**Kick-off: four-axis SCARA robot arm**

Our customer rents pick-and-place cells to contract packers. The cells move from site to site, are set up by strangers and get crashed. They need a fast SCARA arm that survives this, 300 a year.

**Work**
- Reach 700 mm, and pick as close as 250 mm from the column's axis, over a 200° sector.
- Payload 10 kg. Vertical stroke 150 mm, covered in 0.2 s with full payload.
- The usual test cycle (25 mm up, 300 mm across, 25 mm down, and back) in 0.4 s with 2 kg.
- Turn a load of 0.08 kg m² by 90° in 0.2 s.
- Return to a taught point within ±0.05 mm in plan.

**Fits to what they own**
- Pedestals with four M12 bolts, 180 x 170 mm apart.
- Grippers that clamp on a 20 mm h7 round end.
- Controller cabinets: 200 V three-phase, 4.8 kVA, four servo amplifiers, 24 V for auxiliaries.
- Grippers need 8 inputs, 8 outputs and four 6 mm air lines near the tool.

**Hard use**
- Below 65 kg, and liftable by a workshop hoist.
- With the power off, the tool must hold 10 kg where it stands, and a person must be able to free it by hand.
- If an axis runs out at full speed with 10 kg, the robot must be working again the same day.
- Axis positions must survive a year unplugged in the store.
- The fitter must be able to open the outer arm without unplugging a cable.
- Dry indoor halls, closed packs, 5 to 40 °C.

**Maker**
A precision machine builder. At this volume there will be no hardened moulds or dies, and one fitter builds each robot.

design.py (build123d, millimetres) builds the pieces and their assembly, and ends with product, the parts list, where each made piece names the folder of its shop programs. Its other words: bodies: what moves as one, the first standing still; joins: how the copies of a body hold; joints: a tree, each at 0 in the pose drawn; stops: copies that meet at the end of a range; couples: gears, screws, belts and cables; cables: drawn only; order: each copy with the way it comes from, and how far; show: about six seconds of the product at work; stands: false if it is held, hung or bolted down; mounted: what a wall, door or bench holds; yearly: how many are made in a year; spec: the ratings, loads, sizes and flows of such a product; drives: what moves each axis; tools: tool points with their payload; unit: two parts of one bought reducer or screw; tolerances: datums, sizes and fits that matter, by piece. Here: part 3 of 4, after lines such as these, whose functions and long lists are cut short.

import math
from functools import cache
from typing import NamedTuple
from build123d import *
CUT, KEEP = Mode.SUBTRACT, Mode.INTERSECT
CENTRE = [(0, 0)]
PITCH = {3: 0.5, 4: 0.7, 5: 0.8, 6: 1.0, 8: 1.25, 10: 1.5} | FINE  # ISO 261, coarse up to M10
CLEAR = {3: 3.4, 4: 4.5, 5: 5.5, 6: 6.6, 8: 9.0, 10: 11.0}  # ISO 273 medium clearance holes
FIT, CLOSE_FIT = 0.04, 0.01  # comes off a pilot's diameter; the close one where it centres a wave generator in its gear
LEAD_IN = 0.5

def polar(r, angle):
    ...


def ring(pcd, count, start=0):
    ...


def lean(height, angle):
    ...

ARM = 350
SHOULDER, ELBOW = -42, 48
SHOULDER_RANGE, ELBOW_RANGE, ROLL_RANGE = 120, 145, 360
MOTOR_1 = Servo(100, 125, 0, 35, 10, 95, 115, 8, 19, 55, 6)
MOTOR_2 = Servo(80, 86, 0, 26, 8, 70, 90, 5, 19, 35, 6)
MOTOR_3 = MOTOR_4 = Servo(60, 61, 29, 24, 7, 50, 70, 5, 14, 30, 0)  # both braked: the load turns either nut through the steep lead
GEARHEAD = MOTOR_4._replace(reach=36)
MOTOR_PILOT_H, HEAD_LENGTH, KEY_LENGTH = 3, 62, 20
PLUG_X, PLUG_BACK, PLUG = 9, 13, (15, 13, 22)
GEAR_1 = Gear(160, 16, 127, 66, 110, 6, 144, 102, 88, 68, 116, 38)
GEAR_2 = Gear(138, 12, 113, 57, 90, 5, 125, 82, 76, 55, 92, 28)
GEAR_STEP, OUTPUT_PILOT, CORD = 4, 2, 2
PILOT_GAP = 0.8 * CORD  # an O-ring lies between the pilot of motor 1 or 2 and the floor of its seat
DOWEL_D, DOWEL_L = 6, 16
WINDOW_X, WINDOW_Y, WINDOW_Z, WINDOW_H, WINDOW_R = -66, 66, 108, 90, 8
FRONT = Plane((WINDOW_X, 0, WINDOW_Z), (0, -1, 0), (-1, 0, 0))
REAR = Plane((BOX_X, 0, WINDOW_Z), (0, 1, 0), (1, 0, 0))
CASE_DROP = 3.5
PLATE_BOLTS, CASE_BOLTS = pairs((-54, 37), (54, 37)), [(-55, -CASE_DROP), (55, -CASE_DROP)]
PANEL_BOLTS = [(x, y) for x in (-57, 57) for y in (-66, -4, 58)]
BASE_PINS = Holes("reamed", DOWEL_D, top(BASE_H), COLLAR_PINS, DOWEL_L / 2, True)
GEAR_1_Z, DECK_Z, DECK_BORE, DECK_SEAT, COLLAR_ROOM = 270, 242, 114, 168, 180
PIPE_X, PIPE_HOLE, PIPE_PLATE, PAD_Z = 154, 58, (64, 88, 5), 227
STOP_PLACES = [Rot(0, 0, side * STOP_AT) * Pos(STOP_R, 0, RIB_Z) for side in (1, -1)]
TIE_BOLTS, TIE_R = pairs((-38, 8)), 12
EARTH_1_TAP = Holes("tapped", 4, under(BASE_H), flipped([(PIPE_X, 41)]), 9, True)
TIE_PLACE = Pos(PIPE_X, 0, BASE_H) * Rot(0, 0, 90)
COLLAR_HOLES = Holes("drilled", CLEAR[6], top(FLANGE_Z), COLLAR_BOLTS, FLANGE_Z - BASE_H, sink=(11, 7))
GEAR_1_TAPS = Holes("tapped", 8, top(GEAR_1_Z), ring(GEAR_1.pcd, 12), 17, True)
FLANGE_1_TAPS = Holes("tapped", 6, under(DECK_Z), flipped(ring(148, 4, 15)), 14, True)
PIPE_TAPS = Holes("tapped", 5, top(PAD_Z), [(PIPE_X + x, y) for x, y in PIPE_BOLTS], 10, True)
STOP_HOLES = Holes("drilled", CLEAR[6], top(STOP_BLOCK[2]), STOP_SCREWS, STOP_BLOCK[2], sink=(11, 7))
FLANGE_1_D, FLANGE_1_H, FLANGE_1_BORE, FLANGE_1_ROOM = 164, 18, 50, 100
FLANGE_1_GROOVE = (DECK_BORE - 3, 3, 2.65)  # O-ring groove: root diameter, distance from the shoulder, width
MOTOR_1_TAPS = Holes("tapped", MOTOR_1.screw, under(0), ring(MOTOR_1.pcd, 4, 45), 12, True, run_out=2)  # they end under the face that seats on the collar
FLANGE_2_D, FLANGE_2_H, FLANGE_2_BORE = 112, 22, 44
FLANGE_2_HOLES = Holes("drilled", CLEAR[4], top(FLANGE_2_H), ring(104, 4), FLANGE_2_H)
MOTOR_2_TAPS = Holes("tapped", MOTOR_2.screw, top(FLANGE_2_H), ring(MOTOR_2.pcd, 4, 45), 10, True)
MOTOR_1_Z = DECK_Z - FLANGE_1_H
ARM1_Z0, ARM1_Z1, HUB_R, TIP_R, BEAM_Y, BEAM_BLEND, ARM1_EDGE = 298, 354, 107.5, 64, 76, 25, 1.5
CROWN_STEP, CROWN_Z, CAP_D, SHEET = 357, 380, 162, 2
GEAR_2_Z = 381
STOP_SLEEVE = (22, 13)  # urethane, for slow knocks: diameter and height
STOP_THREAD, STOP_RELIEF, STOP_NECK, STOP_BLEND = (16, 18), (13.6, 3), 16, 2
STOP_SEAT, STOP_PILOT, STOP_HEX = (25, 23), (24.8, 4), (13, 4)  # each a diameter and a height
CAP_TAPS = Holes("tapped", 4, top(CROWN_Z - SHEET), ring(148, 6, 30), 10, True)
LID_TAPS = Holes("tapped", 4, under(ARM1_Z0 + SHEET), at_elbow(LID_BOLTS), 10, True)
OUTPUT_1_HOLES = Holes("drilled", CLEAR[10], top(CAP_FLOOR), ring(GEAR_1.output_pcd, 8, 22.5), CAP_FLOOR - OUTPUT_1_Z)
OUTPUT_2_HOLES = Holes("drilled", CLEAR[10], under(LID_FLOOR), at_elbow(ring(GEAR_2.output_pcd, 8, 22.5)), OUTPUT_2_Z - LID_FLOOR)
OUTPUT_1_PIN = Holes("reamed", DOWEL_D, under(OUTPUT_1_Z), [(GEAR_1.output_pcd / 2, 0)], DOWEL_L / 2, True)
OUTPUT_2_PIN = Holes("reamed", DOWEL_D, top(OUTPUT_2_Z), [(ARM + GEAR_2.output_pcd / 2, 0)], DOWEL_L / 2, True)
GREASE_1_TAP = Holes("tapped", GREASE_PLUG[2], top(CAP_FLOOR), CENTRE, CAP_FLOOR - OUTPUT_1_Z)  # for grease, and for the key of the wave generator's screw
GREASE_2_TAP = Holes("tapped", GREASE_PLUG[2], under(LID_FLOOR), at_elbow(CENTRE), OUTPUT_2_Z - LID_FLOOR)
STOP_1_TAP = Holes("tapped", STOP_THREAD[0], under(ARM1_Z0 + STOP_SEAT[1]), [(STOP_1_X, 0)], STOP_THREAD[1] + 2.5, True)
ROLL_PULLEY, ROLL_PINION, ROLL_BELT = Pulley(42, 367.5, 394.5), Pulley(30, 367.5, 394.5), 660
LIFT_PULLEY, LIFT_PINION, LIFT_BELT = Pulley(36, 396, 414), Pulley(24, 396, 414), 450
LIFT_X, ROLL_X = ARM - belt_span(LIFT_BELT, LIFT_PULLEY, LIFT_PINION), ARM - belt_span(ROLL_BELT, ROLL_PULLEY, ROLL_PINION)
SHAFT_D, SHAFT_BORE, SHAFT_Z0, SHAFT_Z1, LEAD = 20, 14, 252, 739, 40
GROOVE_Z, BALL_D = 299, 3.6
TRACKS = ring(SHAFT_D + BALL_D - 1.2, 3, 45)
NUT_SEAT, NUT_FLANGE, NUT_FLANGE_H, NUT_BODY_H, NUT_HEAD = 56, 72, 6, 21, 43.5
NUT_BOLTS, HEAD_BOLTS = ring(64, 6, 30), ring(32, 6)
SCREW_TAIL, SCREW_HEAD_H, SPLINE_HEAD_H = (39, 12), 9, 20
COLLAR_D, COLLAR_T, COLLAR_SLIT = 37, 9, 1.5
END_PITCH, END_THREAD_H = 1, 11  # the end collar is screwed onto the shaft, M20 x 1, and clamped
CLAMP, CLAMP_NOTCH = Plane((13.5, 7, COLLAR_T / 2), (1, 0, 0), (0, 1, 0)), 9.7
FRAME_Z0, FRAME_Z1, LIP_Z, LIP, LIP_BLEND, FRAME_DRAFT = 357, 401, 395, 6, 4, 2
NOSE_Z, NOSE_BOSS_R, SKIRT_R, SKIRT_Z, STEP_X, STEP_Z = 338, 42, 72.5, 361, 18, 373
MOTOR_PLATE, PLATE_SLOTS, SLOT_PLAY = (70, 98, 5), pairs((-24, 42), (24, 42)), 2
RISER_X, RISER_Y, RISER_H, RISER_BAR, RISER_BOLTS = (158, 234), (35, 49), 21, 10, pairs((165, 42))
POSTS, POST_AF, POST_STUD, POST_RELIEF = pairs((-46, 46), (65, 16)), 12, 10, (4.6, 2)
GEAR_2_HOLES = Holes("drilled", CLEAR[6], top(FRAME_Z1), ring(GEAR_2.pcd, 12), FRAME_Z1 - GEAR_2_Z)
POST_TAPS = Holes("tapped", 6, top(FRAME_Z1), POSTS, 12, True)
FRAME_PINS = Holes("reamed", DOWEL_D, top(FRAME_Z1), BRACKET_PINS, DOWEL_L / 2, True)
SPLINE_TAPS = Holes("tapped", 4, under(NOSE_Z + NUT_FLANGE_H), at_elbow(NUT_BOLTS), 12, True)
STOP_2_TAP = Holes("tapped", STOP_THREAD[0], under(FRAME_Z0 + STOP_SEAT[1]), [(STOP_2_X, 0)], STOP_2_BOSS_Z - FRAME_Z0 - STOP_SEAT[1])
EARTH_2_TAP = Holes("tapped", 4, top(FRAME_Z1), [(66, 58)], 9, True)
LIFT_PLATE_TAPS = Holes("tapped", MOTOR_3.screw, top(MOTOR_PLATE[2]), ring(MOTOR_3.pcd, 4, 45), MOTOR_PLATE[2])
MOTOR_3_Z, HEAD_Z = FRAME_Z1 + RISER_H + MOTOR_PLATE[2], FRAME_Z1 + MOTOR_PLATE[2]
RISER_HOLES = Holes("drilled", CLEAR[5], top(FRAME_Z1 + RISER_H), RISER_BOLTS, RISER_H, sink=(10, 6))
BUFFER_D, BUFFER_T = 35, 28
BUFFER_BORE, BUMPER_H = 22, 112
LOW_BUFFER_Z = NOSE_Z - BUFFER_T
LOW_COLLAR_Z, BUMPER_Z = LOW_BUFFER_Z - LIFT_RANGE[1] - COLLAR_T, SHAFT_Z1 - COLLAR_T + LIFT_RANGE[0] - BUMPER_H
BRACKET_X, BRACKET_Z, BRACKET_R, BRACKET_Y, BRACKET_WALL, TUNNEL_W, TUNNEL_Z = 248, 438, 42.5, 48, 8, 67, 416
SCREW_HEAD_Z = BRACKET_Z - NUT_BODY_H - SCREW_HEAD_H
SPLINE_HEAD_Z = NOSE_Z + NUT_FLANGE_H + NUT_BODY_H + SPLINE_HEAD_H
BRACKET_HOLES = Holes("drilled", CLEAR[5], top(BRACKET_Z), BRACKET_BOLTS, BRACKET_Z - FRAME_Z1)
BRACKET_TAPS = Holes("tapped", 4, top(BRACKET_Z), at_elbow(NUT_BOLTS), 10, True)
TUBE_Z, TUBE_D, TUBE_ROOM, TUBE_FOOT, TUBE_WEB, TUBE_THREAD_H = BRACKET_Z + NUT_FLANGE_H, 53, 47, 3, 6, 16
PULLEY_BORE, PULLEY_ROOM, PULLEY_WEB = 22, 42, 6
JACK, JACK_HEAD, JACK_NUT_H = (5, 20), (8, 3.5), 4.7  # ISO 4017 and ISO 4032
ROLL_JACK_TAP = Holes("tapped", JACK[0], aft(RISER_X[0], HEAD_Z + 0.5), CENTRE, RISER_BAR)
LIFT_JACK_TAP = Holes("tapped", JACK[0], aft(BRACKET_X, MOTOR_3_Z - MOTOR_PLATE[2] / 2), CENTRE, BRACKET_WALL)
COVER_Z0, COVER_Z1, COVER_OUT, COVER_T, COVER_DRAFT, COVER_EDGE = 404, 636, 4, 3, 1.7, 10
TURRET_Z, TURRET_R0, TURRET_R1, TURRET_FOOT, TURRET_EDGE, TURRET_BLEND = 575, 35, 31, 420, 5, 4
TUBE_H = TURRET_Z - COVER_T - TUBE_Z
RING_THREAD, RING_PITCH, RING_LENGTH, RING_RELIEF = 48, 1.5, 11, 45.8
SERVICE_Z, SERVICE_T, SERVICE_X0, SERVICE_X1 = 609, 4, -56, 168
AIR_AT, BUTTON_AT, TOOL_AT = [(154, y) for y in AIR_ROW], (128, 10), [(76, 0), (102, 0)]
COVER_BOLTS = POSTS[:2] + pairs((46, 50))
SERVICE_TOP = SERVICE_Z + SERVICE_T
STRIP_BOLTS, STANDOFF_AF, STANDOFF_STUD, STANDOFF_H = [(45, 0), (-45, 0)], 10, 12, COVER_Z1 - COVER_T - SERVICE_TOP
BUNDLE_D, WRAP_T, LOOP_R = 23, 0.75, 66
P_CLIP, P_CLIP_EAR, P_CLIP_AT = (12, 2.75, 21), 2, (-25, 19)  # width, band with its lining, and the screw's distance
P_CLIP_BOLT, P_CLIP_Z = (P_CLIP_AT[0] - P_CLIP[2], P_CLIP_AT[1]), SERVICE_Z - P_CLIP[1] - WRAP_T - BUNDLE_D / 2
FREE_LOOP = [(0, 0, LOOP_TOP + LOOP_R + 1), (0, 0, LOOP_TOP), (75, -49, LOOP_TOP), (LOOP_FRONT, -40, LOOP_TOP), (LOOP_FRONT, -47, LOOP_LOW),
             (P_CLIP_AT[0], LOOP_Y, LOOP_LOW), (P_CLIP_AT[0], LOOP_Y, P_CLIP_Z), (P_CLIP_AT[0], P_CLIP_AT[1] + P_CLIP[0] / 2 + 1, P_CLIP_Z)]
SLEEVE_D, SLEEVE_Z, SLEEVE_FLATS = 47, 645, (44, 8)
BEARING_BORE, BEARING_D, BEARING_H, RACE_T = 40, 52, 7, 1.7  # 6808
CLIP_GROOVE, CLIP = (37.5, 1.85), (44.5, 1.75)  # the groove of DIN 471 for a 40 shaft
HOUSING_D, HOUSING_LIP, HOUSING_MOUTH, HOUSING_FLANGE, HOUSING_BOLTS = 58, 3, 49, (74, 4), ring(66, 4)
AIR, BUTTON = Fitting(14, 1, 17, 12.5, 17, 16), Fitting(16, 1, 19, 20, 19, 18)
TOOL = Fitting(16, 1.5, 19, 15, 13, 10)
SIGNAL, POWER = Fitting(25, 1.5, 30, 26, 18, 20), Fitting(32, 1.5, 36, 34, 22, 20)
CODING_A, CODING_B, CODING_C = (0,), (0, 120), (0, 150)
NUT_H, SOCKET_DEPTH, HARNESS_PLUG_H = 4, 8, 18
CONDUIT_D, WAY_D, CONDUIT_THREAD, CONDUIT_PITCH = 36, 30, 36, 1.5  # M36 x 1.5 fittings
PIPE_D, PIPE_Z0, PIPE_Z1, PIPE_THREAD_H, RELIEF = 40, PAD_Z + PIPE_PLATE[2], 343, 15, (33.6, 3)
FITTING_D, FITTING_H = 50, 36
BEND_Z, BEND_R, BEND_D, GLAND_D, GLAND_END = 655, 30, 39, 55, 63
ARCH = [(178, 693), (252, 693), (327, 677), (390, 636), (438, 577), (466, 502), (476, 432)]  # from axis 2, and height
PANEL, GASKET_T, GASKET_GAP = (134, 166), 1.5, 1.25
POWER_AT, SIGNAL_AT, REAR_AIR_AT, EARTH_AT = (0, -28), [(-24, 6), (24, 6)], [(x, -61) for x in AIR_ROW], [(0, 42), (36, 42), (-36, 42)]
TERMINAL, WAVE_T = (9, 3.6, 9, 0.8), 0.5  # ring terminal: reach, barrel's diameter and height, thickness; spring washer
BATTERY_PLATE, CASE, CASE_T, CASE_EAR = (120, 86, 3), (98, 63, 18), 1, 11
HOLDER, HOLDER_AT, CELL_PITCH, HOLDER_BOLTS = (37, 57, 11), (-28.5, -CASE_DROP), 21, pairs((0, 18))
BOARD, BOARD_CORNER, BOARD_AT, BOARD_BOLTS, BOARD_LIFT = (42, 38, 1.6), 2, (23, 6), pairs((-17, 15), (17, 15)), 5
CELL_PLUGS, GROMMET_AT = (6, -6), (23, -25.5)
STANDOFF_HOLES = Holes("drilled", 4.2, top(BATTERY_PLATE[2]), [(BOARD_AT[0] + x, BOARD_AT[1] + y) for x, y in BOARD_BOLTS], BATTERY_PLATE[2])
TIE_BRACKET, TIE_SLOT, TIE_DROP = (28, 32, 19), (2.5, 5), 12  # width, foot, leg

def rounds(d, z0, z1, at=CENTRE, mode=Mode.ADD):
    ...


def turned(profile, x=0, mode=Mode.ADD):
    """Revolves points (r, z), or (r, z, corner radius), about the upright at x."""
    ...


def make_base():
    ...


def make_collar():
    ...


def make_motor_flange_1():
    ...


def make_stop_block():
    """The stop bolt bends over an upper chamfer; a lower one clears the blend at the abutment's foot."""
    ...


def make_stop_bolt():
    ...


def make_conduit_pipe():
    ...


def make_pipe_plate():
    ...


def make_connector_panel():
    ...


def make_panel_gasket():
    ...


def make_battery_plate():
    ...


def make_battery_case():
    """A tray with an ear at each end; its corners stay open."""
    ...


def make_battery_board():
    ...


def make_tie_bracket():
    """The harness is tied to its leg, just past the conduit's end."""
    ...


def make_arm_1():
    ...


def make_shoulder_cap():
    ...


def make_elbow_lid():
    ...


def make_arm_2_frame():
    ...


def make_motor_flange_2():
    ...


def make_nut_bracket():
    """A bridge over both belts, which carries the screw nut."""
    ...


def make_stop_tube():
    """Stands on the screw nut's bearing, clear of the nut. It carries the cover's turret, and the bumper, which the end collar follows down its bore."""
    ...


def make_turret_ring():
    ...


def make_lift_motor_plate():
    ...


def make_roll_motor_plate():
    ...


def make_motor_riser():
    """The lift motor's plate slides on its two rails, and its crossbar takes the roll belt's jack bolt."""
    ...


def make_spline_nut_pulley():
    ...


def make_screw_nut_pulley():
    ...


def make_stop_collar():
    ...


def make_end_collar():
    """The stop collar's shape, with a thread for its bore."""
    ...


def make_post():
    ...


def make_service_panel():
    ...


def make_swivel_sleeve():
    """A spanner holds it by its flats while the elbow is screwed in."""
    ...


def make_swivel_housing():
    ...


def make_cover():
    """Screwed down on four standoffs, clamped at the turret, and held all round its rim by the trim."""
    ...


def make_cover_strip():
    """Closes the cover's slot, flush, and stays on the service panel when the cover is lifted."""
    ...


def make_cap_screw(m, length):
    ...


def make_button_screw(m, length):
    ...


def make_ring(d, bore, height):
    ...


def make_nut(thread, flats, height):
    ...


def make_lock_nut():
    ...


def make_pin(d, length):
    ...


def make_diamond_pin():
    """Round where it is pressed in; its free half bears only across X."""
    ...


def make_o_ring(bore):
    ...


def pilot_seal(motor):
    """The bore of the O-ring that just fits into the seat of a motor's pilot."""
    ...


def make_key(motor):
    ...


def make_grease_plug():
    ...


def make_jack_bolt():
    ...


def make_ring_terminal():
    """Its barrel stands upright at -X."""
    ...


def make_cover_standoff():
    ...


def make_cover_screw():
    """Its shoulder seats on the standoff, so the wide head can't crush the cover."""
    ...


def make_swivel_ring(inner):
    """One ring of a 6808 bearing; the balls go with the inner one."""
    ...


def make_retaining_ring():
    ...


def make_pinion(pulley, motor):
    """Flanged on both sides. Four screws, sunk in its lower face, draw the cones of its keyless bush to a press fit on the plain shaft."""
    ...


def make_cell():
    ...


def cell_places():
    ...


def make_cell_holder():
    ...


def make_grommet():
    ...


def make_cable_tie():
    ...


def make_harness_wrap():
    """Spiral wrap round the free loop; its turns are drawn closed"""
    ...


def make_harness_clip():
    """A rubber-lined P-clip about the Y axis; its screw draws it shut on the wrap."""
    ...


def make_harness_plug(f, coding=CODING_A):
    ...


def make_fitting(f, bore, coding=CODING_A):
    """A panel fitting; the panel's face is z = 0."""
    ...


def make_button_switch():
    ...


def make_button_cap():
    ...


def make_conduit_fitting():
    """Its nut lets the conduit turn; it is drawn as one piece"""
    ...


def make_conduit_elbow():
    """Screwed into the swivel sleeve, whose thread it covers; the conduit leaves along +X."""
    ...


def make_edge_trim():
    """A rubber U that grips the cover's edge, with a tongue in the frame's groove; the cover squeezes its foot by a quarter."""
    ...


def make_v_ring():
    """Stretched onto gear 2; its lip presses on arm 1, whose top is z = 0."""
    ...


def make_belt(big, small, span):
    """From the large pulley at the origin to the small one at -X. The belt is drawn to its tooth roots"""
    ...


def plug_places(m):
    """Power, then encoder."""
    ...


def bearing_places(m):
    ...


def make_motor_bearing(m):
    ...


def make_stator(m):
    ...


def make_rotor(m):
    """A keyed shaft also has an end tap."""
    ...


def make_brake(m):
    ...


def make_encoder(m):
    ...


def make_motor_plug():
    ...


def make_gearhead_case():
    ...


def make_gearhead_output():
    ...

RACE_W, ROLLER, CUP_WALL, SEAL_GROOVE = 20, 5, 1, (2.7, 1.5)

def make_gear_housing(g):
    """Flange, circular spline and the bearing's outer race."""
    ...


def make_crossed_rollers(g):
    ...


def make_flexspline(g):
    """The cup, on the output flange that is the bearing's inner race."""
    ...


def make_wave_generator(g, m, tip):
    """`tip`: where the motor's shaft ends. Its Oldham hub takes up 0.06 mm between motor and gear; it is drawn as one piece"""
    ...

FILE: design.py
TIP_1, TIP_2 = MOTOR_1_Z + MOTOR_1.reach - GEAR_1_Z, MOTOR_2.reach - FLANGE_2_H


# Ball screw spline. A nut's flange begins at z = 0, and its head, which takes the pulley, points up

def make_shaft():
    """Two ball threads cross three straight ball tracks; the tool end, 20 h7, has the tracks only, and the top end a thread."""
    r, pitch, turns = SHAFT_D / 2 - 0.005, LEAD / 2, int((SHAFT_Z1 - END_THREAD_H - GROOVE_Z) / (LEAD / 2))
    low = SHAFT_Z1 - END_THREAD_H - turns * pitch
    with BuildSketch() as section:
        Circle(r)
        with Locations(*ring(SHAFT_D + 3.6, 2)):
            Circle(BALL_D / 2 + 1, mode=CUT)
    with BuildPart() as half_turn:
        add(Solid.extrude_linear_with_rotation(section.face(), (0, 0, 0), (0, 0, pitch), 180))
        rounds(BALL_D, -1, pitch + 1, TRACKS, CUT)
        rounds(SHAFT_BORE, -1, pitch + 1, mode=CUT)
    with BuildPart() as ends:
        turned([(SHAFT_BORE / 2, SHAFT_Z0), (r - 1, SHAFT_Z0), (r, SHAFT_Z0 + 1), (r, low), (SHAFT_BORE / 2, low)])
        turned([(SHAFT_BORE / 2, SHAFT_Z1 - END_THREAD_H), (r, SHAFT_Z1 - END_THREAD_H), (r, SHAFT_Z1), (SHAFT_BORE / 2, SHAFT_Z1)])
        rounds(BALL_D, SHAFT_Z0, SHAFT_Z1, TRACKS, CUT)
    tip, cap = ends.solids().sort_by(Axis.Z)
    return tip.fuse(*[Pos(0, 0, low + k * pitch) * half_turn.solid() for k in range(turns)], cap, glue=True)


def make_nut_bearing():
    """The flanged outer ring of a nut's two-row angular contact bearing."""
    r, inner, h = (NUT_SEAT - FIT) / 2, NUT_HEAD / 2 + 0.02, NUT_FLANGE_H + NUT_BODY_H
    with BuildPart() as p:
        turned([(inner, 0), (NUT_FLANGE / 2, 0), (NUT_FLANGE / 2, NUT_FLANGE_H), (r, NUT_FLANGE_H), (r, h - LEAD_IN), (r - LEAD_IN, h), (inner, h)])
        with Locations((0, 0, 7), (0, 0, h - 7)):
            Torus(NUT_HEAD / 2, 2.05, mode=CUT)
        rounds(CLEAR[4], 0, NUT_FLANGE_H, NUT_BOLTS, CUT)
    return p.part


def make_ball_nut(head_h, tail=None, ball_rows=()):
    h = NUT_FLANGE_H + NUT_BODY_H
    with BuildPart() as p:
        rounds(NUT_HEAD - FIT, 0, h + head_h)
        if tail:
            rounds(tail[0], -tail[1], 0)
        with Locations((0, 0, 7), (0, 0, h - 7)):
            Torus(NUT_HEAD / 2, 2)
        rounds(SHAFT_D + 0.04, -h, h + head_h, mode=CUT)
        rounds(4, h + head_h - 9, h + head_h, HEAD_BOLTS, CUT)
        if ball_rows:
            rounds(BALL_D - FIT, 0, h, ball_rows)
    return p.part


# Places

FLIP = Rot(180, 0, 0)
arm1 = Rot(0, 0, 180 + SHOULDER)
arm2 = arm1 * Pos(ARM, 0, 0) * Rot(0, 0, ELBOW)
nose = arm2 * Pos(ARM, 0, 0)
gear1, output1 = Pos(0, 0, GEAR_1_Z), arm1 * Pos(0, 0, GEAR_1_Z)
gear2, output2 = arm2 * Pos(0, 0, GEAR_2_Z) * FLIP, arm1 * Pos(ARM, 0, GEAR_2_Z) * FLIP
motor1 = Pos(0, 0, MOTOR_1_Z) * Rot(0, 0, 90) * FLIP
motor2 = arm2 * Pos(0, 0, GEAR_2_Z + FLANGE_2_H)
motor3 = arm2 * Pos(LIFT_X, 0, MOTOR_3_Z)
head = arm2 * Pos(ROLL_X, 0, HEAD_Z)
motor4 = head * Pos(0, 0, HEAD_LENGTH)
spline_nut, screw_nut = nose * Pos(0, 0, NOSE_Z), nose * Pos(0, 0, TUBE_Z) * FLIP
lift_axis, roll_axis = arm2 * Pos(LIFT_X, 0, 0), arm2 * Pos(ROLL_X, 0, 0)
jack_faces = [arm2 * h.on.location for h in (ROLL_JACK_TAP, LIFT_JACK_TAP)]
jacks = [face * Pos(0, 0, wall - x - MOTOR_PLATE[0] / 2 - JACK_HEAD[1]) for face, wall, x in zip(jack_faces, (RISER_X[0], BRACKET_X), (ROLL_X, LIFT_X))]
collars = [nose * Pos(0, 0, z) for z in (LOW_COLLAR_Z, SHAFT_Z1 - COLLAR_T)]
service = arm2 * Pos(0, 0, SERVICE_TOP)
panel = REAR.location * Pos(0, 0, GASKET_GAP + SHEET)
battery = FRONT.location * Pos(0, 0, BATTERY_PLATE[2])
holder, board = battery * Pos(HOLDER_AT), battery * Pos(*BOARD_AT, BOARD_LIFT)
earth_bolts = [panel * Pos(p) for p in EARTH_AT]
earth_points = [EARTH_1_TAP.on.location * Pos(EARTH_1_TAP.at[0]), arm2 * Pos(*EARTH_2_TAP.at[0], FRAME_Z1) * Rot(0, 0, 180)]
terminals = [p * FLIP * Pos(0, 0, SHEET) * Rot(0, 0, -90) for p in earth_bolts] + earth_points
pipe = Pos(PIPE_X, 0, PIPE_Z0)
MOTORS = [(MOTOR_1, motor1), (MOTOR_2, motor2), (MOTOR_3, motor3), (MOTOR_4, motor4)]
FITTINGS = {AIR: [(panel, SHEET, p) for p in REAR_AIR_AT] + [(service, SERVICE_T, p) for p in AIR_AT], TOOL: [(service, SERVICE_T, p) for p in TOOL_AT],
            BUTTON: [(service, SERVICE_T, BUTTON_AT)], SIGNAL: [(panel, SHEET, p) for p in SIGNAL_AT], POWER: [(panel, SHEET, POWER_AT)]}


def heading(shoulder=0, elbow=0):
    """How far the conduit's elbow stands turned on arm 2 when it points at the pipe."""
    x, y = polar(ARM, 180 + SHOULDER + shoulder)
    return math.degrees(math.atan2(-y, PIPE_X - x)) - (180 + SHOULDER + shoulder + ELBOW + elbow)


swivel = arm2 * Rot(0, 0, heading())
swivel_bearings = [service * Pos(0, 0, k * BEARING_H) for k in (0, 1)]


def spots(frame, points, z=0):
    return [frame * Pos(x, y, z) for x, y in points]


def heads(holes, grip=0, frame=Location()):
    """Where the heads of screws bear, `grip` above the holes' face."""
    return spots(frame * holes.on.location, holes.at, grip)

def pin_pair(holes, frame=Location()):
    """The places of a dowel and of a diamond pin, whose X points along the line between them."""
    (x0, y0), (x1, y1) = holes.at
    return [p * Rot(0, 0, math.degrees(math.atan2(y1 - y0, x1 - x0))) for p in heads(holes, -DOWEL_L / 2, frame)]


def stop_seats(grip=0):
    return heads(STOP_1_TAP, grip, arm1) + heads(STOP_2_TAP, grip, arm2)


def fronts(f):
    return [frame * Pos(p) for frame, _, p in FITTINGS[f]]


def backs(f):
    return [frame * Pos(*p, -t - NUT_H) for frame, t, p in FITTINGS[f]]


if __name__ == "__main__":
    cap, button = make_cap_screw, make_button_screw
    dowel, plug, stop_bolt, post = make_pin(DOWEL_D, DOWEL_L), make_motor_plug(), make_stop_bolt(), make_post()
    stop_block, jack_bolt, standoff, cover_screw, cell = make_stop_block(), make_jack_bolt(), make_cover_standoff(), make_cover_screw(), make_cell()
    diamond_pin, grease_plug, terminal, lock_nut = make_diamond_pin(), make_grease_plug(), make_ring_terminal(), make_lock_nut()
    squeeze, pilot_gap = SEAL_GROOVE[1] / 2, Pos(0, 0, -MOTOR_PILOT_H - PILOT_GAP / 2)
    assembly = Compound(children=[
        Location() * make_base(),  # Base-1
        Location() * make_collar(),  # Collar-1
        pin_pair(BASE_PINS)[0] * dowel,  # Collar dowel-1
        pin_pair(BASE_PINS)[1] * diamond_pin,  # Diamond pin-1
        *[p * cap(6, 30) for p in heads(COLLAR_HOLES, -COLLAR_HOLES.sink[1])],  # Collar screw
        gear1 * make_gear_housing(GEAR_1),  # Gear 1 housing-1
        gear1 * make_crossed_rollers(GEAR_1),  # Gear 1 crossed roller bearing-1
        output1 * make_flexspline(GEAR_1),  # Gear 1 flexspline-1
        gear1 * Rot(0, 0, 90) * make_wave_generator(GEAR_1, MOTOR_1, TIP_1),  # Gear 1 wave generator-1
        gear1 * Pos(0, 0, squeeze) * make_o_ring(GEAR_1.seal),  # Gear 1 O-ring-1
        output1 * Pos(0, 0, GEAR_1.length - squeeze) * make_o_ring(GEAR_1.output_seal),  # Output 1 O-ring-1
        *[p * cap(8, 30) for p in heads(GEAR_1_TAPS, GEAR_1.thick)],  # Gear 1 screw, thread lock
        Pos(0, 0, MOTOR_1_Z) * make_motor_flange_1(),  # Motor flange 1-1
        Pos(0, 0, DECK_Z + FLANGE_1_GROOVE[1] + FLANGE_1_GROOVE[2] / 2) * make_o_ring(FLANGE_1_GROOVE[0] - 1),  # Flange O-ring-1
        *[p * cap(6, 30) for p in heads(FLANGE_1_TAPS, FLANGE_1_H)],  # Flange 1 screw
        motor1 * pilot_gap * make_o_ring(pilot_seal(MOTOR_1)),  # Motor 1 O-ring-1
        motor1 * make_stator(MOTOR_1),  # Motor 1 stator-1
        motor1 * make_rotor(MOTOR_1),  # Motor 1 rotor-1
        motor1 * make_encoder(MOTOR_1),  # Motor 1 encoder-1
        *[motor1 * p * make_motor_bearing(MOTOR_1) for p in bearing_places(MOTOR_1)],  # Motor 1 bearing
        motor1 * make_key(MOTOR_1),  # Motor 1 key-1
        *[p * cap(8, 20) for p in spots(motor1, MOTOR_1_TAPS.at, MOTOR_1.flange)],  # Motor 1 screw, thread lock
        *[g * Pos(0, 0, tip + 5) * cap(6, 16) for g, tip in ((gear1, TIP_1), (gear2, TIP_2))],  # Wave generator screw, thread lock
        *[frame * plug_places(m)[0] * plug for m, frame in MOTORS],  # Power plug
        *[frame * plug_places(m)[1] * plug for m, frame in MOTORS],  # Encoder plug
        *[p * stop_block for p in STOP_PLACES],  # Stop block
        *[p * cap(6, 30) for frame in STOP_PLACES for p in heads(STOP_HOLES, -STOP_HOLES.sink[1], frame)],  # Stop block screw
        Pos(PIPE_X, 0, PAD_Z) * make_pipe_plate(),  # Pipe plate-1
        *[p * cap(5, 12) for p in heads(PIPE_TAPS, PIPE_PLATE[2])],  # Pipe plate screw, thread lock
        pipe * make_conduit_pipe(),  # Conduit pipe-1
        Pos(PIPE_X, 0, PAD_Z - 6) * make_nut(CONDUIT_THREAD, 42, 6),  # Pipe locknut-1
        Pos(PIPE_X, 0, PIPE_Z1) * make_conduit_fitting(),  # Conduit fitting-1
        TIE_PLACE * make_tie_bracket(),  # Tie bracket-1
        *[p * button(4, 10) for p in spots(TIE_PLACE * FLIP, TIE_BOLTS, SHEET)],  # Base tie screw
        TIE_PLACE * Pos(0, 0, -TIE_DROP) * make_cable_tie(),  # Cable tie-1
        REAR.location * Pos(0, 0, (GASKET_GAP - GASKET_T) / 2) * make_panel_gasket(),  # Panel gasket-1
        panel * Pos(0, 0, -SHEET) * make_connector_panel(),  # Connector panel-1
        *[p * button(4, 10) for p in spots(panel, PANEL_BOLTS)],  # Connector panel screw, thread lock
        *[p * make_fitting(POWER, POWER.d - 5) for p in fronts(POWER)],  # Motor power connector
        *[p * make_nut(POWER.thread, POWER.flats, NUT_H) for p in backs(POWER)],  # Power connector nut
        fronts(SIGNAL)[0] * make_fitting(SIGNAL, SIGNAL.d - 5, CODING_B),  # Encoder connector-1
        fronts(SIGNAL)[1] * make_fitting(SIGNAL, SIGNAL.d - 5, CODING_C),  # Tool signal connector-1
        *[p * make_nut(SIGNAL.thread, SIGNAL.flats, NUT_H) for p in backs(SIGNAL)],  # Signal connector nut
        *[p * Rot(0, 0, 90 * (k < 4)) * make_fitting(AIR, 6) for k, p in enumerate(fronts(AIR))],  # Air joint
        *[p * Rot(0, 0, 90 * (k < 4)) * make_nut(AIR.thread, AIR.flats, NUT_H) for k, p in enumerate(backs(AIR))],  # Air joint nut
        *[p * make_harness_plug(POWER) for p in fronts(POWER)],  # Harness power plug
        fronts(SIGNAL)[0] * make_harness_plug(SIGNAL, CODING_B),  # Harness encoder plug-1
        fronts(SIGNAL)[1] * make_harness_plug(SIGNAL, CODING_C),  # Harness signal plug-1
        *[p * button(4, 12) for p in earth_bolts],  # Earth bolt
        *[p * terminal for p in terminals],  # Earth ring terminal
        *[p * Pos(0, 0, TERMINAL[3]) * make_ring(9, 4.3, WAVE_T) for p in terminals],  # Earth washer
        *[p * Pos(0, 0, TERMINAL[3] + WAVE_T) * lock_nut for p in terminals[:3]],  # Earth nut
        *[p * Pos(0, 0, TERMINAL[3] + WAVE_T) * button(4, 8) for p in earth_points],  # Earth screw
        FRONT.location * make_battery_plate(),  # Battery plate-1
        *[p * button(4, 10) for p in spots(battery, PLATE_BOLTS)],  # Battery plate screw
        battery * Pos(0, -CASE_DROP) * make_battery_case(),  # Battery case-1
        *[p * button(4, 10) for p in spots(battery, CASE_BOLTS, CASE_T)],  # Battery case screw
        holder * make_cell_holder(),  # Cell holder-1
        *[p * button(3, 6) for p in spots(holder, HOLDER_BOLTS, 3)],  # Cell holder screw
        *[holder * p * cell for p in cell_places()],  # Lithium cell
        board * make_battery_board(),  # Battery board-1
        *[p * make_ring(STANDOFF_HOLES.d, 3, BATTERY_PLATE[2] + BOARD_LIFT) for p in spots(FRONT.location, STANDOFF_HOLES.at)],  # Board standoff
        *[p * button(3, 6) for p in spots(board, BOARD_BOLTS, BOARD[2])],  # Board screw
        FRONT.location * Pos(GROMMET_AT) * make_grommet(),  # Grommet-1
        arm1 * make_arm_1(),  # Arm 1-1
        *[p * cap(10, 35) for p in heads(OUTPUT_1_HOLES, 0, arm1)],  # Output 1 screw, thread lock
        *[p * cap(10, 25) for p in heads(OUTPUT_2_HOLES, 0, arm1)],  # Output 2 screw, thread lock
        *[p * diamond_pin for h in (OUTPUT_1_PIN, OUTPUT_2_PIN) for p in heads(h, -DOWEL_L / 2, arm1)],  # Output pin
        *[p * grease_plug for h in (GREASE_1_TAP, GREASE_2_TAP) for p in heads(h, 0, arm1)],  # Grease plug
        arm1 * Pos(0, 0, CROWN_Z - SHEET) * make_shoulder_cap(),  # Shoulder cap-1
        *[p * button(4, 10) for p in heads(CAP_TAPS, SHEET, arm1)],  # Shoulder cap screw, thread lock
        arm1 * Pos(ARM, 0, ARM1_Z0) * make_elbow_lid(),  # Elbow lid-1
        *[p * button(4, 10) for p in heads(LID_TAPS, SHEET, arm1)],  # Elbow lid screw, thread lock
        *[p * stop_bolt for p in stop_seats()],  # Stop bolt, thread lock
        *[p * make_ring(STOP_SLEEVE[0], STOP_NECK + FIT, STOP_SLEEVE[1]) for p in stop_seats(STOP_SEAT[1])],  # Stop sleeve
        arm2 * make_arm_2_frame(),  # Arm 2 frame-1
        gear2 * make_gear_housing(GEAR_2),  # Gear 2 housing-1
        gear2 * make_crossed_rollers(GEAR_2),  # Gear 2 crossed roller bearing-1
        output2 * make_flexspline(GEAR_2),  # Gear 2 flexspline-1
        gear2 * make_wave_generator(GEAR_2, MOTOR_2, TIP_2),  # Gear 2 wave generator-1
        gear2 * Pos(0, 0, squeeze) * make_o_ring(GEAR_2.seal),  # Gear 2 O-ring-1
        output2 * Pos(0, 0, GEAR_2.length - squeeze) * make_o_ring(GEAR_2.output_seal),  # Output 2 O-ring-1
        arm2 * Pos(0, 0, ARM1_Z1) * make_v_ring(),  # Elbow V-ring-1
        *[p * cap(6, 30) for p in heads(GEAR_2_HOLES, 0, arm2)],  # Gear 2 screw, thread lock
        arm2 * Pos(0, 0, GEAR_2_Z) * make_motor_flange_2(),  # Motor flange 2-1
        *[p * cap(4, 30) for p in spots(motor2, FLANGE_2_HOLES.at)],  # Flange 2 screw
        motor2 * pilot_gap * make_o_ring(pilot_seal(MOTOR_2)),  # Motor 2 O-ring-1
        motor2 * make_stator(MOTOR_2),  # Motor 2 stator-1
        motor2 * make_rotor(MOTOR_2),  # Motor 2 rotor-1
        motor2 * make_encoder(MOTOR_2),  # Motor 2 encoder-1
        *[motor2 * p * make_motor_bearing(MOTOR_2) for p in bearing_places(MOTOR_2)],  # Motor 2 bearing
        motor2 * make_key(MOTOR_2),  # Motor 2 key-1
        *[p * cap(5, 16) for p in spots(motor2, MOTOR_2_TAPS.at, MOTOR_2.flange)],  # Motor 2 screw, thread lock
        motor3 * make_stator(MOTOR_3),  # Motor 3 stator-1
        motor3 * make_rotor(MOTOR_3),  # Motor 3 rotor-1
        motor3 * make_brake(MOTOR_3),  # Motor 3 brake-1
        motor3 * make_encoder(MOTOR_3),  # Motor 3 encoder-1
        *[motor3 * p * make_motor_bearing(MOTOR_3) for p in bearing_places(MOTOR_3)],  # Motor 3 bearing
        *[p * cap(5, 12) for p in spots(motor3, LIFT_PLATE_TAPS.at, MOTOR_3.flange)],  # Motor 3 screw, thread lock
        motor3 * Pos(0, 0, -MOTOR_PLATE[2]) * make_lift_motor_plate(),  # Lift motor plate-1
        arm2 * make_motor_riser(),  # Motor riser-1
        *[p * cap(5, 25) for p in heads(RISER_HOLES, -RISER_HOLES.sink[1], arm2)],  # Riser screw, thread lock
        *[p * jack_bolt for p in jacks],  # Jack bolt
        *[p * make_nut(JACK[0], JACK_HEAD[0], JACK_NUT_H) for p in jack_faces],  # Jack nut
        *[p * make_ring(10, 5.3, 1) for frame in (motor3, head) for p in spots(frame, PLATE_SLOTS)],  # Plate washer
        *[p * cap(5, 35) for p in spots(motor3, PLATE_SLOTS, 1)],  # Lift plate screw, thread lock
        lift_axis * make_pinion(LIFT_PINION, MOTOR_3),  # Lift motor pulley-1
        motor4 * make_stator(MOTOR_4),  # Motor 4 stator-1
        motor4 * make_rotor(MOTOR_4),  # Motor 4 rotor-1
        motor4 * make_brake(MOTOR_4),  # Motor 4 brake-1
        motor4 * make_encoder(MOTOR_4),  # Motor 4 encoder-1
        *[motor4 * p * make_motor_bearing(MOTOR_4) for p in bearing_places(MOTOR_4)],  # Motor 4 bearing
        *[p * cap(5, 16) for p in spots(motor4, LIFT_PLATE_TAPS.at, MOTOR_4.flange)],  # Motor 4 screw, thread lock
        head * make_gearhead_case(),  # Gearhead case-1
        head * make_gearhead_output(),  # Gearhead output-1
        *[p * cap(5, 12) for p in spots(head * FLIP, LIFT_PLATE_TAPS.at, MOTOR_PLATE[2])],  # Gearhead screw, thread lock
        head * Pos(0, 0, -MOTOR_PLATE[2]) * make_roll_motor_plate(),  # Roll motor plate-1
        *[p * cap(5, 16) for p in spots(head, PLATE_SLOTS, 1)],  # Roll plate screw, thread lock
        roll_axis * make_pinion(ROLL_PINION, GEARHEAD),  # Roll motor pulley-1
        nose * make_belt(LIFT_PULLEY, LIFT_PINION, ARM - LIFT_X),  # Lift belt-1
        nose * make_belt(ROLL_PULLEY, ROLL_PINION, ARM - ROLL_X),  # Roll belt-1
        spline_nut * make_nut_bearing(),  # Spline nut bearing-1
        spline_nut * make_ball_nut(SPLINE_HEAD_H, ball_rows=TRACKS),  # Spline nut-1
        *[p * cap(4, 16) for p in heads(SPLINE_TAPS, NUT_FLANGE_H, arm2)],  # Spline nut screw, thread lock
        nose * make_spline_nut_pulley(),  # Spline nut pulley-1
        *[p * cap(4, 12) for p in spots(nose, HEAD_BOLTS, SPLINE_HEAD_Z + PULLEY_WEB)],  # Spline pulley screw, thread lock
        arm2 * make_nut_bracket(),  # Nut bracket-1
        pin_pair(FRAME_PINS, arm2)[0] * dowel,  # Bracket dowel-1
        pin_pair(FRAME_PINS, arm2)[1] * diamond_pin,  # Diamond pin-2
        *[p * cap(5, 45) for p in heads(BRACKET_HOLES, 0, arm2)],  # Bracket screw
        screw_nut * make_nut_bearing(),  # Screw nut bearing-1
        screw_nut * make_ball_nut(SCREW_HEAD_H, SCREW_TAIL),  # Screw nut-1
        *[p * cap(4, 16) for p in heads(BRACKET_TAPS, NUT_FLANGE_H + TUBE_FOOT, arm2)],  # Screw nut screw, thread lock
        nose * make_screw_nut_pulley(),  # Screw nut pulley-1
        *[p * cap(4, 12) for p in spots(nose * FLIP, HEAD_BOLTS, PULLEY_WEB - SCREW_HEAD_Z)],  # Screw pulley screw, thread lock
        nose * Pos(0, 0, TUBE_Z) * make_stop_tube(),  # Stop tube-1
        nose * Pos(0, 0, LOW_BUFFER_Z) * make_ring(BUFFER_D, BUFFER_BORE, BUFFER_T),  # Buffer-1
        nose * Pos(0, 0, BUMPER_Z) * make_ring(BUFFER_D, BUFFER_BORE, BUMPER_H),  # Bumper-1
        nose * make_shaft(),  # Ball screw spline shaft-1
        collars[0] * make_stop_collar(),  # Stop collar-1
        collars[1] * make_end_collar(),  # End collar-1
        *[p * CLAMP.location * cap(4, 16) for p in collars],  # Stop collar screw, thread lock
        *[p * post for p in spots(arm2, POSTS, FRAME_Z1)],  # Post
        arm2 * Pos(0, 0, SERVICE_Z) * make_service_panel(),  # Service panel-1
        *[p * cap(5, 12) for p in spots(service, POSTS[2:])],  # Post screw, thread lock
        *[p * Rot(0, 0, 90) * make_fitting(TOOL, TOOL.d - 3) for p in fronts(TOOL)],  # Tool connector
        *[p * Rot(0, 0, 90) * make_nut(TOOL.thread, TOOL.flats, NUT_H) for p in backs(TOOL)],  # Tool connector nut
        fronts(BUTTON)[0] * make_button_switch(),  # Brake release switch-1
        fronts(BUTTON)[0] * make_button_cap(),  # Brake release button-1
        backs(BUTTON)[0] * make_nut(BUTTON.thread, BUTTON.flats, NUT_H),  # Service panel nut-1
        arm2 * make_harness_wrap(),  # Harness wrap-1
        arm2 * Pos(*P_CLIP_AT, P_CLIP_Z) * make_harness_clip(),  # Harness clip-1
        arm2 * Pos(*P_CLIP_BOLT, SERVICE_Z - P_CLIP_EAR) * FLIP * cap(5, 8),  # Clip screw, thread lock-1
        service * make_swivel_housing(),  # Swivel housing-1
        *[p * button(4, 8) for p in spots(service, HOUSING_BOLTS, HOUSING_FLANGE[1])],  # Sleeve screw, thread lock
        *[p * make_swivel_ring(False) for p in swivel_bearings],  # Swivel bearing outer ring
        *[p * make_swivel_ring(True) for p in swivel_bearings],  # Swivel bearing inner ring
        service * make_swivel_sleeve(),  # Swivel sleeve-1
        service * Pos(0, 0, -CLIP[1]) * make_retaining_ring(),  # Sleeve retaining ring-1
        *[p * standoff for p in spots(service, COVER_BOLTS + STRIP_BOLTS)],  # Cover standoff, nylon patch
        arm2 * make_cover(),  # Cover-1
        arm2 * make_cover_strip(),  # Cover strip-1
        arm2 * make_edge_trim(),  # Edge trim-1
        *[p * cover_screw for p in spots(arm2, COVER_BOLTS + STRIP_BOLTS, COVER_Z1)],  # Cover screw, nylon patch
        nose * Pos(0, 0, TURRET_Z) * make_turret_ring(),  # Turret ring-1
        swivel * Pos(0, 0, SLEEVE_Z) * make_conduit_elbow(),  # Conduit elbow-1
    ])


# Harness

def point(frame, *p):
    return (frame * Pos(*p)).position


def stop(body, at, along):
    return [body, [round(v, 2) for v in at], [round(v, 3) for v in Vector(along).normalized()]]


def laid(body, corners, d):
    """A cable along straight runs, with a bend of over three diameters' radius at each corner."""
    stops = [stop(body, corners[0], corners[1] - corners[0])]
    for before, here, after in zip(corners, corners[1:], corners[2:]):
        come, go = (here - before).normalized(), (after - here).normalized()
        back = 3.2 * d * math.tan(math.radians(come.get_angle(go)) / 2)
        stops += [stop(body, here - come * back, come), stop(body, here + go * back, go)]
    return stops + [stop(body, corners[-1], corners[-1] - corners[-2])]


@cache
def arch():
    """The conduit's middle line from the pipe to the elbow, in the elbow's own X and Z: body, point, direction."""
    span, level = (Vector(PIPE_X, 0, 0) - arm2.position).length, BEND_Z + BEND_R
    points = [(span, PIPE_Z1 + FITTING_H), *ARCH[::-1], (GLAND_END, level)]
    curve = Spline(*points, tangents=((0, 1), (-1, 0)))
    # it hangs free between its two fittings; each point goes with the fitting that leads it
    bodies = ["base"] * 5 + ["swivel"] * 4
    return [(body, Vector(p), curve.tangent_at(curve.param_at_point(p))) for body, p in zip(bodies, points)]


def in_conduit(out=0, side=0, line=None):
    """A line `out` outside the arch's middle and `side` beside it."""
    turn = Rot(swivel.orientation)
    return [stop(body, point(swivel, p.X + out * t.Y, side, p.Y - out * t.X), point(turn, t.X, 0, t.Y)) for body, p, t in line or arch()]


LANES = [(1, -2), (-6, -5.5), (8, -2), (7, 4.5), (-2, 8), (5, -7), (-0.5, -8), (-7.5, 0.5), (-7, 5.5), (-3, 2.5), (3.5, 8.5), (1.5, 4),
         (-9.5, -3), (-3.5, -1.5), (4.5, 1)]  # the bundle's section, thick lines first
AIR_ROUTES = [(16, [(52, 58, 561), (147, 28, 548)], 576), (29, [(134, 51, 556)], 579), (30, [(12, 60, 588), (142, 45, 564)], 585), (4, [(-17, 48, 600), (126, 47, 574)], 579)]
# Each lane's loop in the rear box, which lets the rear panel be drawn 130 mm off with every line on it
SLACK = [(100, 0, 152), (88, -12, 167), (92, -16, 95), (100, 65, 136), (89, 27, 149), (87, -5, 153), (89, 3, 158), (91, 9, 167), (95, 34, 157), (96, -13, 146),
         (94, 17, 143), (92, 7, 143), (86, 4, 174), (89, 0, 164), (92, -58, 151)]
LOOP_X, RISE_Z = 92, 156


def free_loop(lane):
    """A line of the bundle from the sleeve to the clip, `lane` off its middle.

    The lines are torsion cable for 360 degrees a metre and bends of 10 diameters. The elbow carries them round with it, so its 171 degrees each way
    fall on the 0.7 m from its bend to the clip: 245 degrees a metre. They lie greased in their wrap, and are drawn untwisted
    """
    corners, stops = [point(arm2, *p) for p in FREE_LOOP], []
    for before, here, after in zip(corners, corners[1:], corners[2:]):
        come, go = (here - before).normalized(), (after - here).normalized()
        angle, normal = come.get_angle(go), Axis((0, 0, 0), come.cross(go))
        spoke = come.cross(normal.direction) * LOOP_R
        centre = here - come * lean(LOOP_R, angle / 2) - spoke
        stops += [stop("arm 2", centre + (spoke + lane).rotate(normal, a), come.rotate(normal, a)) for a in (0, angle / 2, angle)]
        lane = lane.rotate(normal, angle)
    return stops, corners[-1] + lane


def upright(p, z):
    return Vector(p.X, p.Y, z)


def through(d, lane, start, out, route, level, end, finish="black rubber"):
    """A line from the rear panel, up the pipe, through the conduit and the free loop. It runs on `out` past the clip, follows `route`, and goes upright from `level` to `end`."""
    (u, side), slack = LANES[lane], Vector(SLACK[lane])
    low = Vector(in_conduit(u, side)[0][1])
    base = laid("base", [start, Vector(slack.X, start.Y, start.Z), slack, upright(low, slack.Z), upright(low, PIPE_Z1)], d)
    bend = [("swivel", Vector(BEND_R, BEND_Z) + Vector(polar(BEND_R, a)), Vector(polar(1, a + 90))) for a in (90, 135, 180)]
    loop, held = free_loop(point(Rot(swivel.orientation), -u, side, 0))
    corners = [held, held + point(Rot(arm2.orientation), 0, out, 0), *[point(arm2, *p) for p in route], upright(end, level), end]
    return {"d": d, "finish": finish, "through": base + in_conduit(u, side) + in_conduit(u, side, bend) + loop + laid("arm 2", corners, d)}


def barrel(k):
    return point(terminals[k], -TERMINAL[0], 0, TERMINAL[2])


def tail(f, k=0, x=0, y=0):
    """Where a line leaves the back of a panel fitting, or of the plug in it."""
    return point(fronts(f)[k], x, y, -f.behind - HARNESS_PLUG_H * (f in (POWER, SIGNAL)))


def plug_end(axis, k):
    m, frame = MOTORS[axis - 1]
    return point(frame * plug_places(m)[k], 0, PLUG[1] / 2, PLUG[2] / 2)


def lead(body, d, corners, finish="black rubber"):
    return {"d": d, "finish": finish, "through": laid(body, [Vector(p) for p in corners], d)}


def under_motor_1(start, end, x, y, z):
    """The slack of a lead of motor 1: out to the side `y`, forward to `x` under the motor, and back up into its plug."""
    return [start, (LOOP_X + 30, start.Y, start.Z), (LOOP_X + 30, y, (start.Z + z) / 2), (LOOP_X - 20, y, z), (x, y, z), (x, end.Y, z), upright(end, z), end]

def harness():
    collar_earth, earth_in, battery_in = barrel(3), tail(POWER, 0, 0, 11), tail(SIGNAL, 0, -7, 3)
    way_x, way_y, pins = WINDOW_X + 12, -MOTOR_1.square / 2 - 7, BOARD[2] + 2.4
    mouth, grommet = point(board, 0, -BOARD[1] / 2, pins), point(battery, *GROMMET_AT, 0)
    cell_leads = [lead("base", 1.2, [point(holder, HOLDER[0] / 2, BOARD_AT[1] + CASE_DROP + y, BOARD_LIFT + pins), point(board, -BOARD[0] / 2, y, pins)], colour)
                  for plug in CELL_PLUGS for y, colour in ((plug + 1, "red plastic"), (plug - 1, "black plastic"))]
    return [
        {"d": CONDUIT_D, "finish": "black plastic", "through": in_conduit()},  # the conduit; its fine corrugation is left out
        lead("base", 7, under_motor_1(tail(POWER, 0, 9, -5), plug_end(1, 0), 0, 50, 42)),
        lead("base", 4.5, under_motor_1(tail(SIGNAL, 0, -5, -6), plug_end(1, 1), 15, -50, 32), "green rubber"),
        through(6.5, 0, tail(POWER, 0, 0, 4), 25, [], 505, plug_end(2, 0)),
        through(5.5, 5, tail(POWER, 0, -8, 4), 3, [(-34, 57, 582), (20, 57, 560)], 501, plug_end(3, 0)),
        through(5.5, 6, tail(POWER, 0, 8, 4), 18, [(-7, 45, 575)], 541, plug_end(4, 0)),
        through(4.5, 9, tail(SIGNAL, 0, 0, 5), 25, [], 517, plug_end(2, 1), "green rubber"),
        through(4.5, 10, tail(SIGNAL, 0, 6), 23, [(57, 58, 606)], 554, plug_end(3, 1), "green rubber"),
        through(4.5, 11, tail(SIGNAL, 0, 0, -1), 26, [(59, 57, 598), (77, 50, 596)], 595, plug_end(4, 1), "green rubber"),
        through(2.5, 12, tail(POWER, 0, -6, -6), 9, [(60, 32, 584)], 587, tail(BUTTON, 0, 0, 2), "grey rubber"),
        through(2.5, 13, tail(POWER, 0, -2, -6), 17, [(33, 35, 602)], 584, tail(BUTTON, 0, 0, -2), "grey rubber"),
        through(5, 7, tail(SIGNAL, 1, -4), 31, [(31, 20, 571)], 589, tail(TOOL, 0), "grey rubber"),
        through(5, 8, tail(SIGNAL, 1, 4), 16, [(69, 45, 599)], 578, tail(TOOL, 1), "grey rubber"),
        *[through(6, 1 + k, tail(AIR, k), *route, tail(AIR, k + 4), "blue plastic") for k, route in enumerate(AIR_ROUTES)],
        lead("base", 2.5, [earth_in, (LOOP_X + 45, 0, earth_in.Z), (LOOP_X + 45, 0, barrel(0).Z), barrel(0)], "yellow plastic"),
        lead("base", 2.5, [barrel(1), (LOOP_X, barrel(1).Y, barrel(1).Z), (LOOP_X, collar_earth.Y, RISE_Z + 10), upright(collar_earth, RISE_Z + 10), collar_earth], "yellow plastic"),
        through(2.5, 14, barrel(2), 13, [(-13, 65, 576)], 414, barrel(4), "yellow plastic"),
        lead("base", 2.6, [mouth, (mouth.X, mouth.Y, grommet.Z), (way_x, grommet.Y, grommet.Z), (way_x, way_y, grommet.Z), (25, way_y, grommet.Z), (25, way_y, RISE_Z),
                           (65, way_y, RISE_Z), (65, way_y, battery_in.Z), (LOOP_X + 30, battery_in.Y - 10, battery_in.Z), (LOOP_X + 45, battery_in.Y, battery_in.Z), battery_in]),
        *cell_leads,
    ]


# Product

def made(folder, material, finish, **more):
    return {"folder": folder, "material": material, "finish": finish, **more}


def bought(name, grams, finish="steel", material="steel", threads=(), **more):
    return {"bought": name, "grams": grams, "finish": finish, "material": material, **({"threads": list(threads)} if threads else {}), **more}


def threads(d, z0, z1, at=CENTRE, pitch=None, male=False):
    return [{"male": male, "d": d, "pitch": pitch or PITCH[d], "from": [x, y, z0], "to": [x, y, z1]} for x, y in at]


def fitting(name, f, grams, finish="nickel", material="brass"):
    return bought(name, grams, finish, material, threads(f.thread, 0, -f.behind, pitch=f.pitch, male=True))


def fitting_nut(f, grams):
    return bought(f"locknut M{f.thread}x{f.pitch}", grams, "nickel", "brass", threads(f.thread, 0, NUT_H, pitch=f.pitch))


def servo_parts(axis, m, name, grams):
    parts = {f"Motor {axis} stator": bought(name, round(0.68 * grams), "black paint"),
             f"Motor {axis} rotor": bought(name, round(0.24 * grams), threads=threads(6, -m.reach, 14 - m.reach) if axis < 3 else ()),
             f"Motor {axis} encoder": bought(name, round(0.06 * grams), "dark red plastic", "PBT"),
             f"Motor {axis} bearing": bought(name, round(0.14 * m.shaft ** 2))}
    return parts | ({f"Motor {axis} brake": bought(name, 450, "dark grey paint")} if m.brake else {})


def gear_parts(axis, g, name, grams, taps):
    return {f"Gear {axis} housing": bought(name, round(0.59 * grams), threads=taps),
            f"Gear {axis} crossed roller bearing": bought(name, round(0.01 * grams)),
            f"Gear {axis} flexspline": bought(name, round(0.25 * grams), threads=threads(10, g.length, g.length - 18, ring(g.output_pcd, 8, 22.5))),
            f"Gear {axis} wave generator": bought(name, round(0.15 * grams))}


def piece(name):
    return f"{name}, {LOCKED[name]}" if name in LOCKED else name


def n(name, *numbers):
    """Copies by name: n("Post", 4) gives the first four, n("Post", 2, 3) the second to the third."""
    first, last = (1, *numbers)[-2:] if numbers else (1, 1)
    return [f"{piece(name)}-{k}" for k in range(first, last + 1)]


def one(*names):
    return [f"{piece(name)}-1" for name in names]


def second(*names):
    return [f"{piece(name)}-2" for name in names]


def put(copies, way=None, travel=40, **more):
    return {"put": copies, **({"from": list(way), "travel": travel} if way else {}), **more}


def group(name, *steps):
    return {"group": name, "steps": list(steps)}


def motor_unit(axis):
    return one(*(f"Motor {axis} {part}" for part in ("stator", "rotor", "encoder") + ("brake",) * (axis > 2))) + n(f"Motor {axis} bearing", 2)


def gear_unit(axis):
    return one(*(f"Gear {axis} {part}" for part in ("housing", "crossed roller bearing", "flexspline", "wave generator")))


def way(frame, *direction):
    return [round(v, 4) for v in point(Rot(frame.orientation), *direction)]


def plugs(axis):
    return put(n("Power plug", axis, axis) + n("Encoder plug", axis, axis), way(MOTORS[axis - 1][1], 0, 1, 0), 20)


def belt_on(name):
    """The belt goes over its pinion's flange at its wide end, and is then drawn forward."""
    return put(one(name), path=[[round(100 * v, 2) for v in way(arm2, -1, 0, 0)], [0, 0, -40]])


def hinge(name, on, moves, frame, z, **more):
    return {"name": name, "type": "hinge", "on": on, "moves": moves, "at": [round(v, 3) for v in point(Pos(frame.position.X, frame.position.Y), 0, 0, z)], "axis": UP, **more}


def seats(face, *fits, position=0.06, pins=None):
    """A piece's close sizes: a point on the face where it seats, each round seat's x, z, diameter and fit, and its dowel holes."""
    features = [{"at": [x, 0, z], "d": d, "size": fit, "position": position, "ra": 1.6} for x, z, d, fit in fits]
    features += [{"at": list(pins.on.from_local_coords((*p, -pins.depth / 2))), "d": pins.d, "size": "H7", "position": position} for p in (pins.at if pins else ())]
    return {"general": "ISO 2768-mK", "datums": [list(face), [fits[0][0], fits[0][2] / 2, fits[0][1]]], "features": features}


def pose(shoulder, elbow, roll):
    return {"shoulder": shoulder, "elbow": elbow, "roll": roll, "conduit swivel": round(heading(shoulder, elbow) - heading(), 1)}


UP, DOWN, FORE, AFT = [0, 0, 1], [0, 0, -1], [-1, 0, 0], [1, 0, 0]
GREY, CAST, BAR, RUBBER = "#b4b4bb paint", "aluminium A356", "aluminium 6061-T6", "rubber NBR"
SHEET_ALUMINIUM, ACETAL = "aluminium 5052-H32", "acetal (POM)"
STRONG, STEEL, C45, STAINLESS = "aluminium 7075-T6", "mild steel S235", "steel C45", "stainless steel 304"
BRAKED = "AC servo motor 400 W 200 V 1.27 N m with absolute encoder and 24 V brake 1.6 N m"
GEARED = f"{BRAKED}, on a low-backlash planetary gearbox 10:1 for 1500 N radial load"
BALL_SCREW, BALL_SPLINE = "ball screw spline 20 x 40 with rotary nut", "rotary ball spline nut 20, compact type, with support bearing"
SWIVEL_BEARING, SWITCH = "ball bearing 6808-2RS, 40 x 52 x 7", "push button switch 16 mm 24 V 3 A"
NUT_H_ALL = NUT_FLANGE_H + NUT_BODY_H
SCREWS = {
    "ISO4762 M4x12": ["Screw pulley screw", "Spline pulley screw"],
    "ISO4762 M4x16": ["Spline nut screw", "Screw nut screw", "Stop collar screw"],
    "ISO4762 M4x30": ["Flange 2 screw"],
    "ISO4762 M5x8": ["Clip screw"],
    "ISO4762 M5x12": ["Pipe plate screw", "Motor 3 screw", "Gearhead screw", "Post screw"],
    "ISO4762 M5x16": ["Motor 2 screw", "Motor 4 screw", "Roll plate screw"],
    "ISO4762 M5x25": ["Riser screw"],
    "ISO4762 M5x35": ["Lift plate screw"],
    "ISO4762 M5x45": ["Bracket screw"],
    "ISO4762 M6x16": ["Wave generator screw"],
    "ISO4762 M6x30": ["Collar screw", "Flange 1 screw", "Stop block screw", "Gear 2 screw"],
    "ISO4762 M8x20": ["Motor 1 screw"],
    "ISO4762 M8x30": ["Gear 1 screw"],
    "ISO4762 M10x25": ["Output 2 screw"],
    "ISO4762 M10x35": ["Output 1 screw"],
    "ISO7380 M3x6": ["Cell holder screw", "Board screw"],
    "ISO7380 M4x8": ["Sleeve screw", "Earth screw"],
    "ISO7380 M4x10": ["Base tie screw", "Connector panel screw", "Battery plate screw", "Battery case screw", "Shoulder cap screw", "Elbow lid screw"],
    "ISO7380 M4x12": ["Earth bolt"],
    f"ISO4017 M{JACK[0]}x{JACK[1]}": ["Jack bolt"],
    f"ISO4032 M{JACK[0]}": ["Jack nut"],
    "ISO7089 M5": ["Plate washer"],
    "ISO10511 M4": ["Earth nut"],
    "DIN137 M4": ["Earth washer"],
    f"ISO2338 {DOWEL_D}x{DOWEL_L}": ["Collar dowel", "Bracket dowel"],
    f"ORING {GEAR_1.seal}x{CORD}": ["Gear 1 O-ring"],
    f"ORING {GEAR_2.seal}x{CORD}": ["Gear 2 O-ring"],
    f"ORING {GEAR_1.output_seal}x{CORD}": ["Output 1 O-ring"],
    f"ORING {GEAR_2.output_seal}x{CORD}": ["Output 2 O-ring"],
    f"ORING {FLANGE_1_GROOVE[0] - 1}x{CORD}": ["Flange O-ring"],
    f"ORING {pilot_seal(MOTOR_1)}x{CORD}": ["Motor 1 O-ring"],
    f"ORING {pilot_seal(MOTOR_2)}x{CORD}": ["Motor 2 O-ring"],
}
# Screws that turn, or are short and shaken, are locked, as are the posts' screws. The screws and standoffs that touch the ABS cover are bought with a
# nylon patch (DIN 267-28) and go in dry: a liquid lock would crack it
LOCKED = dict.fromkeys(("Wave generator screw", "Spline pulley screw", "Screw pulley screw", "Stop collar screw", "Output 1 screw", "Output 2 screw",
                        "Gear 1 screw", "Gear 2 screw", "Motor 1 screw", "Motor 2 screw", "Motor 3 screw", "Motor 4 screw", "Gearhead screw", "Roll plate screw",
                        "Lift plate screw", "Spline nut screw", "Screw nut screw", "Stop bolt", "Shoulder cap screw", "Elbow lid screw", "Sleeve screw",
                        "Pipe plate screw", "Connector panel screw", "Riser screw", "Post screw", "Clip screw"), "thread lock")
LOCKED |= dict.fromkeys(("Cover standoff", "Cover screw"), "nylon patch")
COLLAR_DOWELS, BRACKET_DOWELS = ["Collar dowel-1", "Diamond pin-1"], ["Bracket dowel-1", "Diamond pin-2"]
SWINGS = [heading(s - SHOULDER, e - ELBOW) - heading() for s in (-SHOULDER_RANGE, SHOULDER_RANGE) for e in (-ELBOW_RANGE, ELBOW_RANGE)]
PAYLOAD, TOOL_POINT = 10, [round(v, 2) for v in point(nose, 0, 0, SHAFT_Z0)]
PICK, PLACE = pose(-25, 25, 150), pose(100, -115, -150)

product = {
    "name": "Four-axis SCARA robot arm",
    "yearly": 300,
    "pieces": {
        "Base": made("base", CAST, GREY),
        "Collar": made("collar", CAST, GREY),
        "Motor flange 1": made("motor_flange_1", BAR, "aluminium"),
        "Stop block": made("stop_block", C45, "#c9c39a zinc steel"),
        piece("Stop bolt"): made("stop_bolt", STAINLESS, "stainless steel", threads=threads(STOP_THREAD[0], -STOP_RELIEF[1], -STOP_THREAD[1], male=True)),
        "Pipe plate": made("pipe_plate", STEEL, GREY),
        "Conduit pipe": made("conduit_pipe", STEEL, "nickel", threads=threads(CONDUIT_THREAD, 0, -PIPE_THREAD_H, pitch=CONDUIT_PITCH, male=True)
                             + threads(CONDUIT_THREAD, PIPE_Z1 - PIPE_Z0, PIPE_Z1 - PIPE_Z0 + PIPE_THREAD_H, pitch=CONDUIT_PITCH, male=True)),
        "Tie bracket": made("tie_bracket", STAINLESS, "stainless steel"),
        "Panel gasket": made("panel_gasket", RUBBER, "black rubber"),
        "Connector panel": made("connector_panel", STAINLESS, "stainless steel"),
        "Battery plate": made("battery_plate", STAINLESS, "stainless steel"),
        "Battery case": made("battery_case", STAINLESS, "stainless steel"),
        "Battery board": made("battery_board", "FR4", "green"),
        "Arm 1": made("arm_1", BAR, GREY),
        "Shoulder cap": made("shoulder_cap", STAINLESS, "stainless steel"),
        "Elbow lid": made("elbow_lid", STAINLESS, "stainless steel"),
        "Arm 2 frame": made("arm_2_frame", CAST, GREY, threads=threads(6, FRAME_Z1, FRAME_Z1 - POST_TAPS.depth, POSTS)),
        "Motor flange 2": made("motor_flange_2", BAR, "aluminium"),
        "Lift motor plate": made("lift_motor_plate", STEEL, "zinc steel"),
        "Roll motor plate": made("roll_motor_plate", STEEL, "zinc steel"),
        "Motor riser": made("motor_riser", BAR, "aluminium"),
        "Spline nut pulley": made("spline_nut_pulley", BAR, "dark grey anodised aluminium"),
        "Screw nut pulley": made("screw_nut_pulley", BAR, "dark grey anodised aluminium"),
        "Nut bracket": made("nut_bracket", BAR, "aluminium"),
        "Stop tube": made("stop_tube", BAR, "aluminium", threads=threads(RING_THREAD, TUBE_H, TUBE_H - TUBE_THREAD_H + RELIEF[1], pitch=RING_PITCH)),
        "Turret ring": made("turret_ring", ACETAL, "white plastic", threads=threads(RING_THREAD, -RELIEF[1], -RING_LENGTH, pitch=RING_PITCH, male=True)),
        "Stop collar": made("stop_collar", C45, "nickel"),
